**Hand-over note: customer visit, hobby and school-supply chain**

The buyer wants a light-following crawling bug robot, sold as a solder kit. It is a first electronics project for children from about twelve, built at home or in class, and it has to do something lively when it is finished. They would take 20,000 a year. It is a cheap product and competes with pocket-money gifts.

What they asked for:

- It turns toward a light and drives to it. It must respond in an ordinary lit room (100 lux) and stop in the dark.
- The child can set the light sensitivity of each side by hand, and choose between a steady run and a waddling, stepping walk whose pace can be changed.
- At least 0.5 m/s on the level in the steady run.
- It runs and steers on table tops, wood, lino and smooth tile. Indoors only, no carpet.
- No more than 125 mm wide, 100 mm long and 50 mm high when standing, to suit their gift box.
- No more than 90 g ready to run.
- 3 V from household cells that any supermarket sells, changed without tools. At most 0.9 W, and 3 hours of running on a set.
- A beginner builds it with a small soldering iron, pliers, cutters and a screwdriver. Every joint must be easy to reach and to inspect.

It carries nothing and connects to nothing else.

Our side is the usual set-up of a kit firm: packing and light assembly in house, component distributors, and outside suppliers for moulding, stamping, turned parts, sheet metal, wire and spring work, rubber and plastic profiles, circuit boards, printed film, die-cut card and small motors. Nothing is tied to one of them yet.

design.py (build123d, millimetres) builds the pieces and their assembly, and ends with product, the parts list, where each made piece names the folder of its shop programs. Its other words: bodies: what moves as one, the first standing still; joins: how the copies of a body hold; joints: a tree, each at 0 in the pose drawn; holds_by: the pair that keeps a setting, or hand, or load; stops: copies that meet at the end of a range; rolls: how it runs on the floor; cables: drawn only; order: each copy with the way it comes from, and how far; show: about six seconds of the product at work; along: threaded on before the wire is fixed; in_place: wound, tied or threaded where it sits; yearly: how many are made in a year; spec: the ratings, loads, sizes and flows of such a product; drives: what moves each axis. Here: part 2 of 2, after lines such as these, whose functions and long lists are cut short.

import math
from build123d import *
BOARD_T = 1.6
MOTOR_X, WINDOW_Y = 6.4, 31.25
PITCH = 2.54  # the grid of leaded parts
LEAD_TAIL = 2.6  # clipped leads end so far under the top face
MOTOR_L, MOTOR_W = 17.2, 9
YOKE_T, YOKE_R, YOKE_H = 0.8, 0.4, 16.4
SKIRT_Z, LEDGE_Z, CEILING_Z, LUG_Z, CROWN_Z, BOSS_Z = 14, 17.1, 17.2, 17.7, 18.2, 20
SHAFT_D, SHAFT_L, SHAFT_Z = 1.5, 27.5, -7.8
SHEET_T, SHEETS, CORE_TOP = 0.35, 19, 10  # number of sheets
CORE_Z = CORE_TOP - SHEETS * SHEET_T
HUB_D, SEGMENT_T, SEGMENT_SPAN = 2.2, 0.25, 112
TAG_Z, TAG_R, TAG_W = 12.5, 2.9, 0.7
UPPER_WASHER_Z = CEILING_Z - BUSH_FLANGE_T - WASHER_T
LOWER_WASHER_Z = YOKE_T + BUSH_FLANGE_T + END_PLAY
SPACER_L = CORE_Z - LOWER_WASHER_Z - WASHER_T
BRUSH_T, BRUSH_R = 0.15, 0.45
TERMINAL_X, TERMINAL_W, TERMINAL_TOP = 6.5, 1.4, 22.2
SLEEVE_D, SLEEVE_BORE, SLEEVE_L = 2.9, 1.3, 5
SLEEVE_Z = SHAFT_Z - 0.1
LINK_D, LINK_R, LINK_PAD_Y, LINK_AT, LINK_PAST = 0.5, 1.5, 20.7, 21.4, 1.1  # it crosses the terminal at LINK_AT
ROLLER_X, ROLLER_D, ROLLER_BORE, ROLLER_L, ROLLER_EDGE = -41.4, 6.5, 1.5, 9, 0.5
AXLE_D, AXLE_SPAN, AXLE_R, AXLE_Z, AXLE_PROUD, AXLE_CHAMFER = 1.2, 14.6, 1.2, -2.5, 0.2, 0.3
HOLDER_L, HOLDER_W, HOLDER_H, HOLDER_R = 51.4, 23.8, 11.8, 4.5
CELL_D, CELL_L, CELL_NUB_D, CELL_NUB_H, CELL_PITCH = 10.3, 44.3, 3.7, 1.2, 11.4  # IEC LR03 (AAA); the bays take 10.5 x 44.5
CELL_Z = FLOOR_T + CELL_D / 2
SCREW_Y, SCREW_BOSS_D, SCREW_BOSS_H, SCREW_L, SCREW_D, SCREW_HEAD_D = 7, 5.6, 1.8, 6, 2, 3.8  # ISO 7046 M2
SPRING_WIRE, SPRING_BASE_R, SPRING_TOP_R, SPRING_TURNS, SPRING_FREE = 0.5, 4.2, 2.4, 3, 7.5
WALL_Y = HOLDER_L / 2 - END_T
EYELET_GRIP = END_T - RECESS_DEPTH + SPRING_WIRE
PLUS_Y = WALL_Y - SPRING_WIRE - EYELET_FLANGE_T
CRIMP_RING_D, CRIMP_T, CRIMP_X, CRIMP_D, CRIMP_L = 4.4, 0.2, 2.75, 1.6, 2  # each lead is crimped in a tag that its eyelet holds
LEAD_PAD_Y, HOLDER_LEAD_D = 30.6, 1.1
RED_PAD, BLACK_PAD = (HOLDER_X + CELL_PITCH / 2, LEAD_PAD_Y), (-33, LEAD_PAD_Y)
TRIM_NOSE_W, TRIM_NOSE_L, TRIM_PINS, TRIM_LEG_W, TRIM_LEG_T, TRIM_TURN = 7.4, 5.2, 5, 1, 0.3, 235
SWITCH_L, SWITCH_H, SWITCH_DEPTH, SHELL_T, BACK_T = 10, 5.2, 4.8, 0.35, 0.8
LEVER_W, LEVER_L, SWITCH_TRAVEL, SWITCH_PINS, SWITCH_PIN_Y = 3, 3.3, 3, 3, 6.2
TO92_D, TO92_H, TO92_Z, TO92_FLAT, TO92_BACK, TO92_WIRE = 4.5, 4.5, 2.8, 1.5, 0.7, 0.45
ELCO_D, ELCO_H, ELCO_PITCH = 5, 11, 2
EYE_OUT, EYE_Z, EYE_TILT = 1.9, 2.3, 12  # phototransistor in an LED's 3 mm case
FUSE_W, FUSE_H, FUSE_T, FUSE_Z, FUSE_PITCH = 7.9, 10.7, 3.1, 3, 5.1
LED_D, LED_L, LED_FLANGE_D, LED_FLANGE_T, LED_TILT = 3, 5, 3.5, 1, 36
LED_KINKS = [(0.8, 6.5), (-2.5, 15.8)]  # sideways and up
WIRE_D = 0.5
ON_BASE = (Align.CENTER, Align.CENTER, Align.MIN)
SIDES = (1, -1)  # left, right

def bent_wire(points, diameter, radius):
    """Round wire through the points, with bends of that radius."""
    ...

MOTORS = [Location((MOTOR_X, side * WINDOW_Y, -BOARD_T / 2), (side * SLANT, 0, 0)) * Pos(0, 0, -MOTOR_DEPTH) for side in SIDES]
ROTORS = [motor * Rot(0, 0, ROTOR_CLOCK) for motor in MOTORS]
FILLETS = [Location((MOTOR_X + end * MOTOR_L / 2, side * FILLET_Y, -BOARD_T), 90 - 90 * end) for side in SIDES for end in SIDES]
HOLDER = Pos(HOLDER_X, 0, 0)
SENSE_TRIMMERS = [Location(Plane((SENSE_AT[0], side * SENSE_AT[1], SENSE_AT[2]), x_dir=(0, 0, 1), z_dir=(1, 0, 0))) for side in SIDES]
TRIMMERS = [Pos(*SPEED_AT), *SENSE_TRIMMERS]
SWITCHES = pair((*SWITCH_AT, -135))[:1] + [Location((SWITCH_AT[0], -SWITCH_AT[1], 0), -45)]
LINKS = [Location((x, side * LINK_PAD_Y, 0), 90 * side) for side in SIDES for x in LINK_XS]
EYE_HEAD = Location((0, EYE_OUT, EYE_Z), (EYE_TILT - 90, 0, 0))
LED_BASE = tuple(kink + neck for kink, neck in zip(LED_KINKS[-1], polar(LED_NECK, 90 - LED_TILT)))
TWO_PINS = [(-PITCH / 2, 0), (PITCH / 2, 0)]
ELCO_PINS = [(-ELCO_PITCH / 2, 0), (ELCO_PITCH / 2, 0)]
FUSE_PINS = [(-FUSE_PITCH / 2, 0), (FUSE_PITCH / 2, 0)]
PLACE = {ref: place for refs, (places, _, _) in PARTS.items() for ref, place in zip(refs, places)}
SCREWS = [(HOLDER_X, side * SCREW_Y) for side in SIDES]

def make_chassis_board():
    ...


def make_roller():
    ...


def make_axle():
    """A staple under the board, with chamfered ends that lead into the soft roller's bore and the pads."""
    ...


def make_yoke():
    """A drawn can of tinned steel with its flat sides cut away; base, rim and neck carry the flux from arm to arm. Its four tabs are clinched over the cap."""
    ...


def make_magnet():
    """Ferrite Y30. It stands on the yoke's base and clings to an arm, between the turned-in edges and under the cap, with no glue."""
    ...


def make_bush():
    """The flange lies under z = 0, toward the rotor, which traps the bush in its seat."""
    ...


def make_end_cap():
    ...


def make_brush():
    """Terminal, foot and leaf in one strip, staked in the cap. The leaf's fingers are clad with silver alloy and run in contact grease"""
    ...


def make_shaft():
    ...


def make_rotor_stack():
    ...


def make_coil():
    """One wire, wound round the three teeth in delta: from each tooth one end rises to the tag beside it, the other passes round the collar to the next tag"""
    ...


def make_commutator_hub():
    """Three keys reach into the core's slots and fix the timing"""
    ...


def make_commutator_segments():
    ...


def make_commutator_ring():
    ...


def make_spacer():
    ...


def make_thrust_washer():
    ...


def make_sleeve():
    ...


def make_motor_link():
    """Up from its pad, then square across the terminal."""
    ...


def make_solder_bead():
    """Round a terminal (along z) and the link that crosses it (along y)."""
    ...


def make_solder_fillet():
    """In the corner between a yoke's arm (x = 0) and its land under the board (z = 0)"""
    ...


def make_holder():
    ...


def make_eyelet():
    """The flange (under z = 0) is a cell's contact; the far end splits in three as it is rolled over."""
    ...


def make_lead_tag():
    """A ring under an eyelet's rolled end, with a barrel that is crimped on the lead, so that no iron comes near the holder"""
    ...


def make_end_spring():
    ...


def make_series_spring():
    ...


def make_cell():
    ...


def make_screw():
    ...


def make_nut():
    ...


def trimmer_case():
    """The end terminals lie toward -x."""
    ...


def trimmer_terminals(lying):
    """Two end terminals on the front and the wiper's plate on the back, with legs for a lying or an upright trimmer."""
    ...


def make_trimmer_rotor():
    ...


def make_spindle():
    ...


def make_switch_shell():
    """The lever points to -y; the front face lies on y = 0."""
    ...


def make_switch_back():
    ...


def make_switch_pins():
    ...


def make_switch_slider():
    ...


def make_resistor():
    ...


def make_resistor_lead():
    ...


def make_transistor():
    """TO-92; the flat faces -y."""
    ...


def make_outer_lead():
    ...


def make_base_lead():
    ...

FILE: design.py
def make_capacitor():
    with BuildPart() as sleeve:
        Cylinder(ELCO_D / 2, ELCO_H, align=ON_BASE)
        fillet(sleeve.edges().filter_by(GeomType.CIRCLE), 0.5)
        with Locations((0, 0, 1.8)):  # the can is necked over its bung
            Torus(ELCO_D / 2 + 0.5, 0.75, mode=Mode.SUBTRACT)
        with Locations((0, 0, ELCO_H - 0.5)):
            Cylinder(ELCO_D / 2 - 0.9, 0.5, align=ON_BASE, mode=Mode.SUBTRACT)
    return sleeve.part


def make_capacitor_top():
    """The can's bare end with its vent cross."""
    with BuildPart() as top:
        with Locations((0, 0, ELCO_H - 0.5)):
            Cylinder(ELCO_D / 2 - 0.9, 0.4, align=ON_BASE)
        with Locations((0, 0, ELCO_H - 0.1)), PolarLocations(0, 2, 20, 180):
            Box(ELCO_D - 2.2, 0.2, 0.2, mode=Mode.SUBTRACT)
    return top.part


def make_capacitor_lead():
    with BuildPart() as lead:
        with BuildSketch():
            Circle(WIRE_D / 2)
        extrude(amount=-LEAD_TAIL)
    return lead.part


def make_fuse():
    """A flat lacquered chip that stands on its two leads."""
    with BuildPart() as chip:
        with BuildSketch(Plane.XZ):
            with Locations((0, FUSE_Z)):
                RectangleRounded(FUSE_W, FUSE_H, 1, align=(Align.CENTER, Align.MIN))
        extrude(amount=FUSE_T / 2, both=True)
        fillet(chip.edges().group_by(Axis.Y)[0] + chip.edges().group_by(Axis.Y)[-1], 0.5)
    return chip.part


def make_fuse_lead():
    with BuildPart() as lead:
        with Locations((0, 0, -LEAD_TAIL)):
            Cylinder(WIRE_D / 2, LEAD_TAIL + FUSE_Z, align=ON_BASE)
    return lead.part


def make_phototransistor():
    """It looks along +y."""
    return lens_case(EYE_HEAD)


def make_phototransistor_lead():
    knee = EYE_Z - EYE_OUT * math.tan(math.radians(EYE_TILT))
    return bent_wire([(0, 0, -LEAD_TAIL), (0, 0, knee), (0, EYE_OUT, EYE_Z)], WIRE_D, 1.5)


def lens_case(place):
    """The 3 mm case of LEDs and phototransistors, its flange on the place."""
    with BuildPart() as lens:
        with Locations(place):
            Cylinder(LED_FLANGE_D / 2, LED_FLANGE_T, align=ON_BASE)
            Cylinder(LED_D / 2, LED_L - LED_D / 2, align=ON_BASE)
            with Locations((0, 0, LED_L - LED_D / 2)):
                Sphere(LED_D / 2, arc_size1=0, align=ON_BASE)
    return lens.part


def make_led():
    return lens_case(Location((0, *LED_BASE), (-LED_TILT, 0, 0)))


def make_led_lead():
    return bent_wire([(0, 0, -LEAD_TAIL), (0, 0, 0.8), *[(0, *kink) for kink in LED_KINKS], (0, *LED_BASE)], WIRE_D, 1)


# ---------------------------------------------------------------- stance: the board rides nose up on both sleeves and the roller
def stance():
    tip, axis = (MOTORS[0] * Pos(0, 0, SLEEVE_Z)).position, Plane(MOTORS[0]).z_dir
    pitch = 0
    for _ in range(20):
        up = Vector(math.sin(pitch), 0, math.cos(pitch))
        front = tip.dot(up) - SLEEVE_D / 2 * math.sqrt(1 - axis.dot(up) ** 2)
        rear = Vector(ROLLER_X, 0, AXLE_Z).dot(up) - ROLLER_D / 2
        pitch += (rear - front) / (MOTOR_X - ROLLER_X)
    return Location((0, 0, -rear), (0, -math.degrees(pitch), 0))


DECK = stance()
ROLLER = Location((ROLLER_X, 0, AXLE_Z), (90, 0, 0))


def on_wall(x, side, y):
    """A place on an end wall of the holder, z pointing inward, x toward the other bay."""
    return HOLDER * Location(Plane((x * CELL_PITCH / 2, side * y, CELL_Z), x_dir=(-x, 0, 0), z_dir=(0, -side, 0)))


EYELETS = [on_wall(x, side, WALL_Y - SPRING_WIRE) * Rot(180, 0, 0) for x, side in ((-1, -1), (1, 1), (-1, 1))]  # series link, red lead, black lead
LEAD_TAGS = [place * Location((0, 0, EYELET_GRIP - CRIMP_T), turn) for place, turn in zip(EYELETS[1:], (-90, 180))]  # the red one's barrel lies below, the black one's aft
CELLS = [on_wall(x, side, CELL_L - PLUS_Y) for x, side in ((-1, 1), (1, -1))]
SLIDERS = [switch * Pos(SWITCH_TRAVEL / 2, 0, 0) for switch in SWITCHES]
R_1M, R_10K, R_100, R_220 = ("R1", "R2"), ("R3", "R4"), ("R5", "R6", "R7", "R8"), ("R9", "R10", "R11", "R12")
NPNS, PNPS, ELCOS, EYES, LEDS = ("Q1", "Q2", "Q3", "Q4", "Q5", "Q6"), ("Q7", "Q8"), ("C1", "C2"), ("Q9", "Q10"), ("D1", "D2")
BOTH_ENDS = [Rot(0, 0, 0), Rot(0, 0, 180)]
OUTER_LEADS = [Location((side * PITCH / 2, TO92_BACK / 2, 0), math.degrees(math.atan2(-TO92_BACK, side * PITCH))) for side in SIDES]
BASE_LEAD = [Location((0, TO92_BACK / 2, 0), 90)]
ELCO_LEADS, TWO_LEADS = [Pos(*pin) for pin in ELCO_PINS], [Pos(*pin) for pin in TWO_PINS]
FUSE_LEADS = [Pos(*pin) for pin in FUSE_PINS]


def places(refs, within=(Pos(),)):
    return [DECK * PLACE[ref] * spot for ref in refs for spot in within]


if __name__ == "__main__":
    stator_yoke, magnet, bush, cap, brush = make_yoke(), make_magnet(), make_bush(), make_end_cap(), make_brush()
    shaft, stack, coil, spacer, washer, sleeve = make_shaft(), make_rotor_stack(), make_coil(), make_spacer(), make_thrust_washer(), make_sleeve()
    hub, segments, commutator_ring = make_commutator_hub(), make_commutator_segments(), make_commutator_ring()
    link, bead, eyelet, cell, screw, nut = make_motor_link(), make_solder_bead(), make_eyelet(), make_cell(), make_screw(), make_nut()
    solder_fillet, lead_tag = make_solder_fillet(), make_lead_tag()
    case, upright, trimmer_rotor, spindle = trimmer_case(), trimmer_terminals(lying=False), make_trimmer_rotor(), make_spindle()
    shell, back, pins, slider = make_switch_shell(), make_switch_back(), make_switch_pins(), make_switch_slider()
    resistor, resistor_lead, transistor, outer_lead, base_lead = make_resistor(), make_resistor_lead(), make_transistor(), make_outer_lead(), make_base_lead()
    capacitor, capacitor_top, capacitor_lead = make_capacitor(), make_capacitor_top(), make_capacitor_lead()
    eye, eye_lead, led, led_lead = make_phototransistor(), make_phototransistor_lead(), make_led(), make_led_lead()
    fuse_lead = make_fuse_lead()
    motors, rotors = [DECK * m for m in MOTORS], [DECK * r for r in ROTORS]
    assembly = Compound(children=[
        DECK * Pos(0, 0, -BOARD_T) * make_chassis_board(),  # Chassis board-1
        DECK * Pos(ROLLER_X, 0, 0) * make_axle(),  # Axle-1
        DECK * ROLLER * Pos(0, 0, -ROLLER_L / 2) * make_roller(),  # Roller-1
        *[m * stator_yoke for m in motors],  # Yoke
        *[m * Rot(0, 0, turn) * magnet for m in motors for turn in (0, 180)],  # Magnet
        *[m * seat * bush for m in motors for seat in (Location((0, 0, YOKE_T), (180, 0, 0)), Pos(0, 0, CEILING_Z))],  # Bush
        *[m * cap for m in motors],  # End cap
        *[m * Rot(0, 0, turn) * brush for m in motors for turn in (0, 180)],  # Brush
        *[r * Pos(0, 0, SHAFT_Z) * shaft for r in rotors],  # Shaft
        *[r * stack for r in rotors],  # Rotor stack
        *[r * coil for r in rotors],  # Coil
        *[r * hub for r in rotors],  # Commutator hub
        *[r * segments for r in rotors],  # Commutator segments
        *[r * Pos(0, 0, TAG_Z + SEGMENT_T) * commutator_ring for r in rotors],  # Commutator ring
        *[r * Pos(0, 0, CORE_Z - SPACER_L) * spacer for r in rotors],  # Spacer
        *[r * Pos(0, 0, z) * washer for r in rotors for z in (LOWER_WASHER_Z, UPPER_WASHER_Z)],  # Thrust washer
        *[r * Pos(0, 0, SLEEVE_Z) * sleeve for r in rotors],  # Sleeve
        *[DECK * place * solder_fillet for place in FILLETS],  # Solder fillet
        *[DECK * place * link for place in LINKS],  # Motor link
        *[m * Pos(end * (TERMINAL_X + BRUSH_T / 2), 0, LINK_AT) * bead for m in motors for end in (-1, 1)],  # Solder bead
        DECK * HOLDER * make_holder(),  # Holder-1
        *[DECK * place * eyelet for place in EYELETS],  # Eyelet
        *[DECK * place * lead_tag for place in LEAD_TAGS],  # Lead tag
        DECK * on_wall(-1, 1, WALL_Y) * make_end_spring(),  # End spring-1
        DECK * on_wall(1, -1, WALL_Y) * make_series_spring(),  # Series spring-1
        *[DECK * place * cell for place in CELLS],  # Cell
        *[DECK * Pos(x, y, SCREW_BOSS_H) * screw for x, y in SCREWS],  # Screw
        *[DECK * Location((x, y, -BOARD_T), (180, 0, 0)) * nut for x, y in SCREWS],  # Nut
        DECK * TRIMMERS[0] * case,  # Speed trimmer case-1
        DECK * TRIMMERS[0] * trimmer_terminals(lying=True),  # Speed trimmer terminals-1
        DECK * TRIMMERS[0] * trimmer_rotor,  # Speed trimmer rotor-1
        *[DECK * place * case for place in SENSE_TRIMMERS],  # Light trimmer case
        *[DECK * place * upright for place in SENSE_TRIMMERS],  # Light trimmer terminals
        *[DECK * place * trimmer_rotor for place in SENSE_TRIMMERS],  # Light trimmer rotor
        *[DECK * place * spindle for place in TRIMMERS],  # Spindle
        *[DECK * place * shell for place in SWITCHES],  # Switch shell
        *[DECK * place * back for place in SWITCHES],  # Switch back
        *[DECK * place * pins for place in SWITCHES],  # Switch pins
        *[DECK * place * slider for place in SLIDERS],  # Switch slider
        *[place * resistor for place in places(R_1M)],  # Resistor 1M
        *[place * resistor_lead for place in places(R_1M, BOTH_ENDS)],  # Resistor 1M lead
        *[place * resistor for place in places(R_10K)],  # Resistor 10k
        *[place * resistor_lead for place in places(R_10K, BOTH_ENDS)],  # Resistor 10k lead
        *[place * resistor for place in places(R_100)],  # Resistor 100R
        *[place * resistor_lead for place in places(R_100, BOTH_ENDS)],  # Resistor 100R lead
        *[place * resistor for place in places(R_220)],  # Resistor 220R
        *[place * resistor_lead for place in places(R_220, BOTH_ENDS)],  # Resistor 220R lead
        *[place * transistor for place in places(NPNS)],  # NPN transistor
        *[place * outer_lead for place in places(NPNS, OUTER_LEADS)],  # NPN outer lead
        *[place * base_lead for place in places(NPNS, BASE_LEAD)],  # NPN base lead
        *[place * transistor for place in places(PNPS)],  # PNP transistor
        *[place * outer_lead for place in places(PNPS, OUTER_LEADS)],  # PNP outer lead
        *[place * base_lead for place in places(PNPS, BASE_LEAD)],  # PNP base lead
        *[place * capacitor for place in places(ELCOS)],  # Capacitor
        *[place * capacitor_top for place in places(ELCOS)],  # Capacitor top
        *[place * capacitor_lead for place in places(ELCOS, ELCO_LEADS)],  # Capacitor lead
        DECK * PLACE["F1"] * make_fuse(),  # Fuse-1
        *[place * fuse_lead for place in places(("F1",), FUSE_LEADS)],  # Fuse lead
        *[place * eye for place in places(EYES)],  # Phototransistor
        *[place * eye_lead for place in places(EYES, TWO_LEADS)],  # Phototransistor lead
        *[place * led for place in places(LEDS)],  # LED
        *[place * led_lead for place in places(LEDS, TWO_LEADS)],  # LED lead
    ])


# ---------------------------------------------------------------- product
def point(place, x=0, y=0, z=0):
    return [round(v, 3) for v in (DECK * place * Pos(x, y, z)).position]


def way(place, x=0, y=0, z=0):
    return [round(v, 5) for v in (DECK * place * Pos(x, y, z)).position - (DECK * place).position]


def copies(name, count, first=1):
    return [f"{name}-{k}" for k in range(first, first + count)]


def made(folder, material, finish, **more):
    return {"folder": folder, "material": material, "finish": finish, **more}


def bought(name, material, finish, grams, **more):
    return {"bought": name, "material": material, "finish": finish, "grams": grams, **more}


def put(names, place=Pos(), toward=(0, 0, 1), travel=25):
    return {"put": names, "from": way(place, *toward), "travel": travel}


def stator_copies(n):
    return [f"Yoke-{n}", f"End cap-{n}", *[name for part in ("Magnet", "Bush", "Brush") for name in copies(part, 2, 2 * n - 1)]]


def rotor_copies(n):
    return [f"Shaft-{n}", f"Rotor stack-{n}", f"Coil-{n}", f"Commutator hub-{n}",
            f"Commutator segments-{n}", f"Commutator ring-{n}", f"Spacer-{n}", *copies("Thrust washer", 2, 2 * n - 1)]


def motor_joins(n):
    one, two = 2 * n - 1, 2 * n
    return [[f"Sleeve-{n}", f"Shaft-{n}", "press"], *[[f"Solder fillet-{k}", other, "solder"] for k in (one, two) for other in (f"Yoke-{n}", BOARD)],
            *[join for k in (one, two) for join in ([f"Motor link-{k}", BOARD, "solder"], [f"Solder bead-{k}", f"Motor link-{k}", "solder"],
                                                    [f"Solder bead-{k}", f"Brush-{one + two - k}", "solder"])]]

def motor_steps(n):
    """The motor slides into its window from above, the cap's mark forward, until the tongues land. Its yoke is soldered to the lands from below, and the sleeve follows."""
    motor, down = MOTORS[n - 1], (0, 0, -1)
    return [put([*stator_copies(n), *rotor_copies(n)], motor, travel=30),
            put(copies("Solder fillet", 2, 2 * n - 1), toward=down),  # fed as wire and melted on with the iron
            put([f"Sleeve-{n}"], motor, down, 10)]


BOARD, SIDE_NAMES = "Chassis board-1", ("left", "right")
SPEED_TRIMMER, LIGHT_TRIMMER = "carbon trimmer potentiometer PT-10, lying, 1M, 0.15 W", "carbon trimmer potentiometer PT-10, upright, 22k, 0.15 W"
SWITCH = "slide switch SPDT, 10 x 5.2, 3 mm travel, right angle, 0.5 A 50 V"
MOTOR = f"open-frame brushed DC motor 3 V, {MOTOR_L} x {MOTOR_W} x {BOSS_Z}, shaft {SHAFT_D}, 21 ohm, 5500 rpm, 0.14 A stalled"
CELL_HOLDER = f"battery holder 2 x AAA, {HOLDER_L} x {HOLDER_W} x {HOLDER_H}, leads, 3 V, springs of free length {SPRING_FREE}"
# Body, count, what it is, the body's material, finish and grams, and its metal: name, number on each part, grams.
LEADED = [*[(f"Resistor {ohms}", len(refs), f"carbon film resistor {ohms}, 0.25 W, 0207", "ceramic", "#d9b382 paint", 0.1, [(f"Resistor {ohms} lead", 2, 0.01)])
            for ohms, refs in (("1M", R_1M), ("10k", R_10K), ("100R", R_100), ("220R", R_220))],
          *[(f"{kind} transistor", len(refs), f"transistor {type_}, TO-92", "epoxy", "#2c2c2e plastic", 0.14, [(f"{kind} outer lead", 2, 0.008), (f"{kind} base lead", 1, 0.009)])
            for kind, type_, refs in (("NPN", "BC547C", NPNS), ("PNP", "BC557C", PNPS))],
          ("Fuse", 1, "resettable fuse, holds 0.5 A, trips at 1 A, 0.5 to 1.2 ohm, radial leads", "epoxy", "#d8a21c plastic", 0.5, [("Fuse lead", 2, 0.01)]),
          ("Phototransistor", 2, "phototransistor 3 mm for visible light, 0.2 mA at 100 lux, half angle 30 degrees, 20 mA", "epoxy", "#dfe4e8 plastic", 0.05, [("Phototransistor lead", 2, 0.01)]),
          ("Capacitor", 2, "electrolytic capacitor 2.2 uF 50 V, 5 x 11", "aluminium", "#141a5c plastic", 0.4, [("Capacitor top", 1, 0.009), ("Capacitor lead", 2, 0.004)]),
          ("LED", 2, "red LED 3 mm, 2 V 20 mA, long leads", "epoxy", "#e0143c plastic", 0.05, [("LED lead", 2, 0.035)])]
TRIMMER_COPIES = [[f"{kind} trimmer {part}-{n}" for part in ("case", "terminals", "rotor")] for kind, n in (("Speed", 1), ("Light", 1), ("Light", 2))]
TRIMMER_NAMES, SWITCH_NAMES = ("speed trimmer", "left trimmer", "right trimmer"), ("power switch", "gait switch")

product = {
    "name": "Light-seeking crawling bug robot",
    "yearly": 20000,
    "pieces": {
        "Chassis board": made("chassis_board", "FR4", "#d8283f plastic"),
        "Axle": made("axle", "mild steel S235", "tin"),
        "Roller": made("roller", "rubber NR", "black rubber"),
        "Yoke": bought(MOTOR, "tinned steel", "tin", 3.8),
        "Magnet": bought(MOTOR, "ferrite", "#2e2e30 paint", 1.39),
        "Bush": bought(MOTOR, "sintered bronze", "bronze", 0.13),
        "End cap": bought(MOTOR, "PA66", "#d4d0cb plastic", 0.37),
        "Brush": bought(MOTOR, "phosphor bronze", "bronze", 0.03, flexible=True),
        "Shaft": bought(MOTOR, "stainless steel 420", "steel", 0.38),
        "Rotor stack": bought(MOTOR, "electrical steel", "#3f8f98 paint", 1.6),
        "Coil": bought(MOTOR, "copper wire", "copper", 0.6),
        "Commutator hub": bought(MOTOR, "PA6-GF30", "#4a4838 plastic", 0.03),
        "Commutator segments": bought(MOTOR, "copper", "copper", 0.07),
        "Commutator ring": bought(MOTOR, "phenolic laminate", "#55543f plastic", 0.01),
        "Spacer": bought(MOTOR, "brass", "brass", 0.02),
        "Thrust washer": bought(MOTOR, "brass", "brass", 0.007),
        "Sleeve": made("sleeve", "rubber NR", "black rubber"),
        "Motor link": made("motor_link", "copper", "tin"),
        "Solder bead": bought("solder Sn99Cu1, one joint", "tin", "chrome", 0.02),
        "Solder fillet": bought("solder Sn99Cu1, one fillet", "tin", "chrome", 0.1),
        "Holder": bought(CELL_HOLDER, "PP", "#141416 plastic", 2.4),
        "Eyelet": bought(CELL_HOLDER, "brass", "nickel", 0.08),
        "Lead tag": bought(CELL_HOLDER, "tinned brass", "tin", 0.04),
        "End spring": bought(CELL_HOLDER, "spring steel", "nickel", 0.14, flexible=True),
        "Series spring": bought(CELL_HOLDER, "spring steel", "nickel", 0.14, flexible=True),
        "Cell": {"bought": "CELL AAA", "finish": "#1c1c1e paint", "grams": 11.5},
        "Screw": bought(f"countersunk screw ISO 7046 M{SCREW_D}x{SCREW_L}, cross recess", "steel", "blackened steel", 0.17),
        "Nut": {"bought": f"ISO10511 M{SCREW_D}"},
        **{f"{kind} trimmer {part}": bought(name, material, finish, grams)
           for kind, name in (("Speed", SPEED_TRIMMER), ("Light", LIGHT_TRIMMER))
           for part, material, finish, grams in (("case", "PA6-GF30", "#18181a plastic", 0.4), ("terminals", "tinned steel", "tin", 0.2), ("rotor", "PA6", "white plastic", 0.05))},
        "Spindle": bought("knurled plug-in spindle for PT-10, 3 x 10, hexagon 2 AF", "PA6-GF30", "#141416 plastic", 0.1),
        "Switch shell": bought(SWITCH, "steel", "blackened steel", 0.33),
        "Switch back": bought(SWITCH, "phenolic laminate", "#b5742f plastic", 0.07),
        "Switch pins": bought(SWITCH, "tinned brass", "tin", 0.08),
        "Switch slider": bought(SWITCH, "acetal", "#18181a plastic", 0.18),
        **{body: bought(name, material, finish, grams) for body, _, name, material, finish, grams, _ in LEADED},
        **{part: bought(name, "tinned copper" if part.endswith("lead") else "aluminium", "tin", grams) for _, _, name, *_, metal in LEADED for part, _, grams in metal},
    },
    "bodies": {
        "chassis": [BOARD],
        **{f"{side} rotor": [*rotor_copies(n), f"Sleeve-{n}"] for n, side in enumerate(SIDE_NAMES, 1)},
        "tail roller": ["Roller-1"],
        **{f"{name} knob": [parts[2], f"Spindle-{n}"] for n, (name, parts) in enumerate(zip(TRIMMER_NAMES, TRIMMER_COPIES), 1)},
        **{f"{name} lever": [f"Switch slider-{n}"] for n, name in enumerate(SWITCH_NAMES, 1)},
    },
    "joins": [
        *motor_joins(1), *motor_joins(2),
        ["Axle-1", BOARD, "solder"],
        *[[name, "Holder-1", "snap"] for name in copies("Cell", 2)],
        *[[f"Nut-{n}", f"Screw-{n}", "press"] for n in (1, 2)],
        *[[name, BOARD, "solder"] for _, count, *_, metal in LEADED for part, each, _ in metal if part.endswith("lead") for name in copies(part, each * count)],
        *[[name, BOARD, "solder"] for name in (*copies("Switch pins", 2), *[parts[1] for parts in TRIMMER_COPIES])],
        *[[f"Spindle-{n}", parts[2], "press"] for n, parts in enumerate(TRIMMER_COPIES, 1)],
    ],
    "joints": [
        *[{"name": f"{side} drive", "type": "hinge", "on": "chassis", "moves": f"{side} rotor", "at": point(motor, z=CORE_TOP), "axis": way(motor, z=-sense)}
          for side, motor, sense in zip(SIDE_NAMES, MOTORS, SIDES)],
        {"name": "roller", "type": "hinge", "on": "chassis", "moves": "tail roller", "at": point(ROLLER), "axis": [0, 1, 0]},
        *[{"name": name, "type": "hinge", "on": "chassis", "moves": f"{name} knob", "at": point(place), "axis": way(place, z=-1),
           "range": [-TRIM_TURN / 2, TRIM_TURN / 2], "holds_by": [parts[2], parts[1]]} for name, place, parts in zip(TRIMMER_NAMES, TRIMMERS, TRIMMER_COPIES)],
        *[{"name": name, "type": "slide", "on": "chassis", "moves": f"{name} lever", "at": point(place, z=SWITCH_H / 2), "axis": way(place, x=-1),
           "range": [0, SWITCH_TRAVEL], "holds_by": [f"Switch slider-{n}", f"Switch back-{n}"]} for n, (name, place) in enumerate(zip(SWITCH_NAMES, SLIDERS), 1)],
    ],
    "stops": [{"joint": name, "at": at, "between": [f"Switch slider-{n}", f"Switch shell-{n}"]} for n, name in enumerate(SWITCH_NAMES, 1) for at in (0, SWITCH_TRAVEL)],
    # Each motor is ordered with the winding that suits its BC557 (0.1 A lasting, 0.2 A peak): 300 turns of 0.067 a pole, 4.3 mN m per ampere, 21 ohms
    # Behind the fuse it runs the level at 4,700 rpm (0.71 m/s) and 0.03 A. Less 0.03 mN m for its brushes it gives 0.4 mN m at 0.1 A, and 0.49 as it starts or stalls at 0.12 A.
    "drives": [{"joint": f"{side} drive", "by": [f"Yoke-{n}", f"Shaft-{n}"], "rated": 0.0004, "peak": 0.00049, "speed": 28200, "brake": False}
               for n, side in enumerate(SIDE_NAMES, 1)],
    "rolls": {"along": [1, 0, 0], "wheels": [["left drive", "Sleeve-1"], ["right drive", "Sleeve-2"], ["roller", "Roller-1"]]},
    # One rail: 3 V from two alkaline AAA cells in series, 0.11 A running and 0.3 A with both motors stalled.
    # Red lead to J1.1, the fuse F1 (holds 0.5 A, trips at 1 A) and the power switch SW1 (0.5 A), the only stop; black lead to J1.2. The windings limit the drivers Q7 and Q8 to 0.13 A and 30 mW each.
    # Plus reaches the marked front terminal on the right and the rear one on the left, so the shafts turn in opposite senses.
    # The phototransistors Q9 and Q10 have their collectors toward plus, through R11 and R12 (220 ohms), and their emitters on the trimmers.
    # A side runs, and its LED lights, above the level that its trimmer sets. In an evenly lit room that is 39 lux at the end, 78 in the middle, 156 at a quarter and 780 near the start.
    # Q1 and Q2 open the gates Q6 and Q5 in turn, in steps that RV1 sets from about 0.3 down to 0.05 s; the gait switch SW2 joins the two gates for a steady run.
    # Each of the two is biased from its own collector, so the pair always starts and C1 and C2 are biased forward, at about 1 to 1.6 V
    # The holder's leads are stripped and soldered into their pads
    "cables": [{"d": HOLDER_LEAD_D, "finish": finish, "through": [
        ["chassis", point(tag, CRIMP_X, 0, CRIMP_T), way(tag, z=1)],
        ["chassis", point(tag, CRIMP_X, 0, CRIMP_L), way(tag, z=1)],
        ["chassis", point(Pos(*pad)), way(Pos(), z=-1)],
        ["chassis", point(Pos(*pad), z=-BOARD_T), way(Pos(), z=-1)]]} for finish, tag, pad in zip(("red plastic", "black plastic"), LEAD_TAGS, (RED_PAD, BLACK_PAD))],
    "order": [
        {"put": [BOARD]},
        *[put([f"{body}-{n + 1}", *[name for part, each, _ in metal for name in copies(part, each, each * n + 1)]]) for body, count, *_, metal in LEADED for n in range(count)],
        *[put([f"Switch {part}-{n}" for part in ("shell", "back", "pins", "slider")]) for n in (1, 2)],
        {"group": "tail", "steps": [{"put": ["Axle-1"]}, {"put": ["Roller-1"], "along": "Axle-1"}]},
        put(["@tail"], toward=(0, 0, -1)),
        *motor_steps(1), *motor_steps(2),
        put(copies("Motor link", 4)),
        {"put": copies("Solder bead", 4), "in_place": "poured"},  # melted on with the iron
        *[put(parts) for parts in TRIMMER_COPIES],
        put(["Holder-1", *copies("Eyelet", 3), *copies("Lead tag", 2), "End spring-1", "Series spring-1"]),
        put(copies("Screw", 2)), put(copies("Nut", 2), toward=(0, 0, -1)),
        *[put([f"Spindle-{n}"], place, travel=10) for n, place in enumerate(TRIMMERS, 1)],
        put(copies("Cell", 2)),
    ],
    "show": [
        {"move": {"power switch": SWITCH_TRAVEL}, "seconds": 0.5},
        {"move": {"left trimmer": 50, "right trimmer": -50, "speed trimmer": 100}, "seconds": 1},  # the two light trimmers are wired as mirror images
        {"light": True, "seconds": 0.3},
        {"move": {"roll": 150}, "seconds": 1.5, "steady": True},
        {"move": {"gait switch": SWITCH_TRAVEL}, "seconds": 0.5},
        *[{"move": {"roll": 150 + 20 * step}, "seconds": 0.35} for step in range(1, 7)],  # in the slow gait the two motors take turns
    ],
    "spec": {"size": [None, 110, None], "grams": 70, "volts": 3, "watts": 0.9, "run_hours": 3},
}
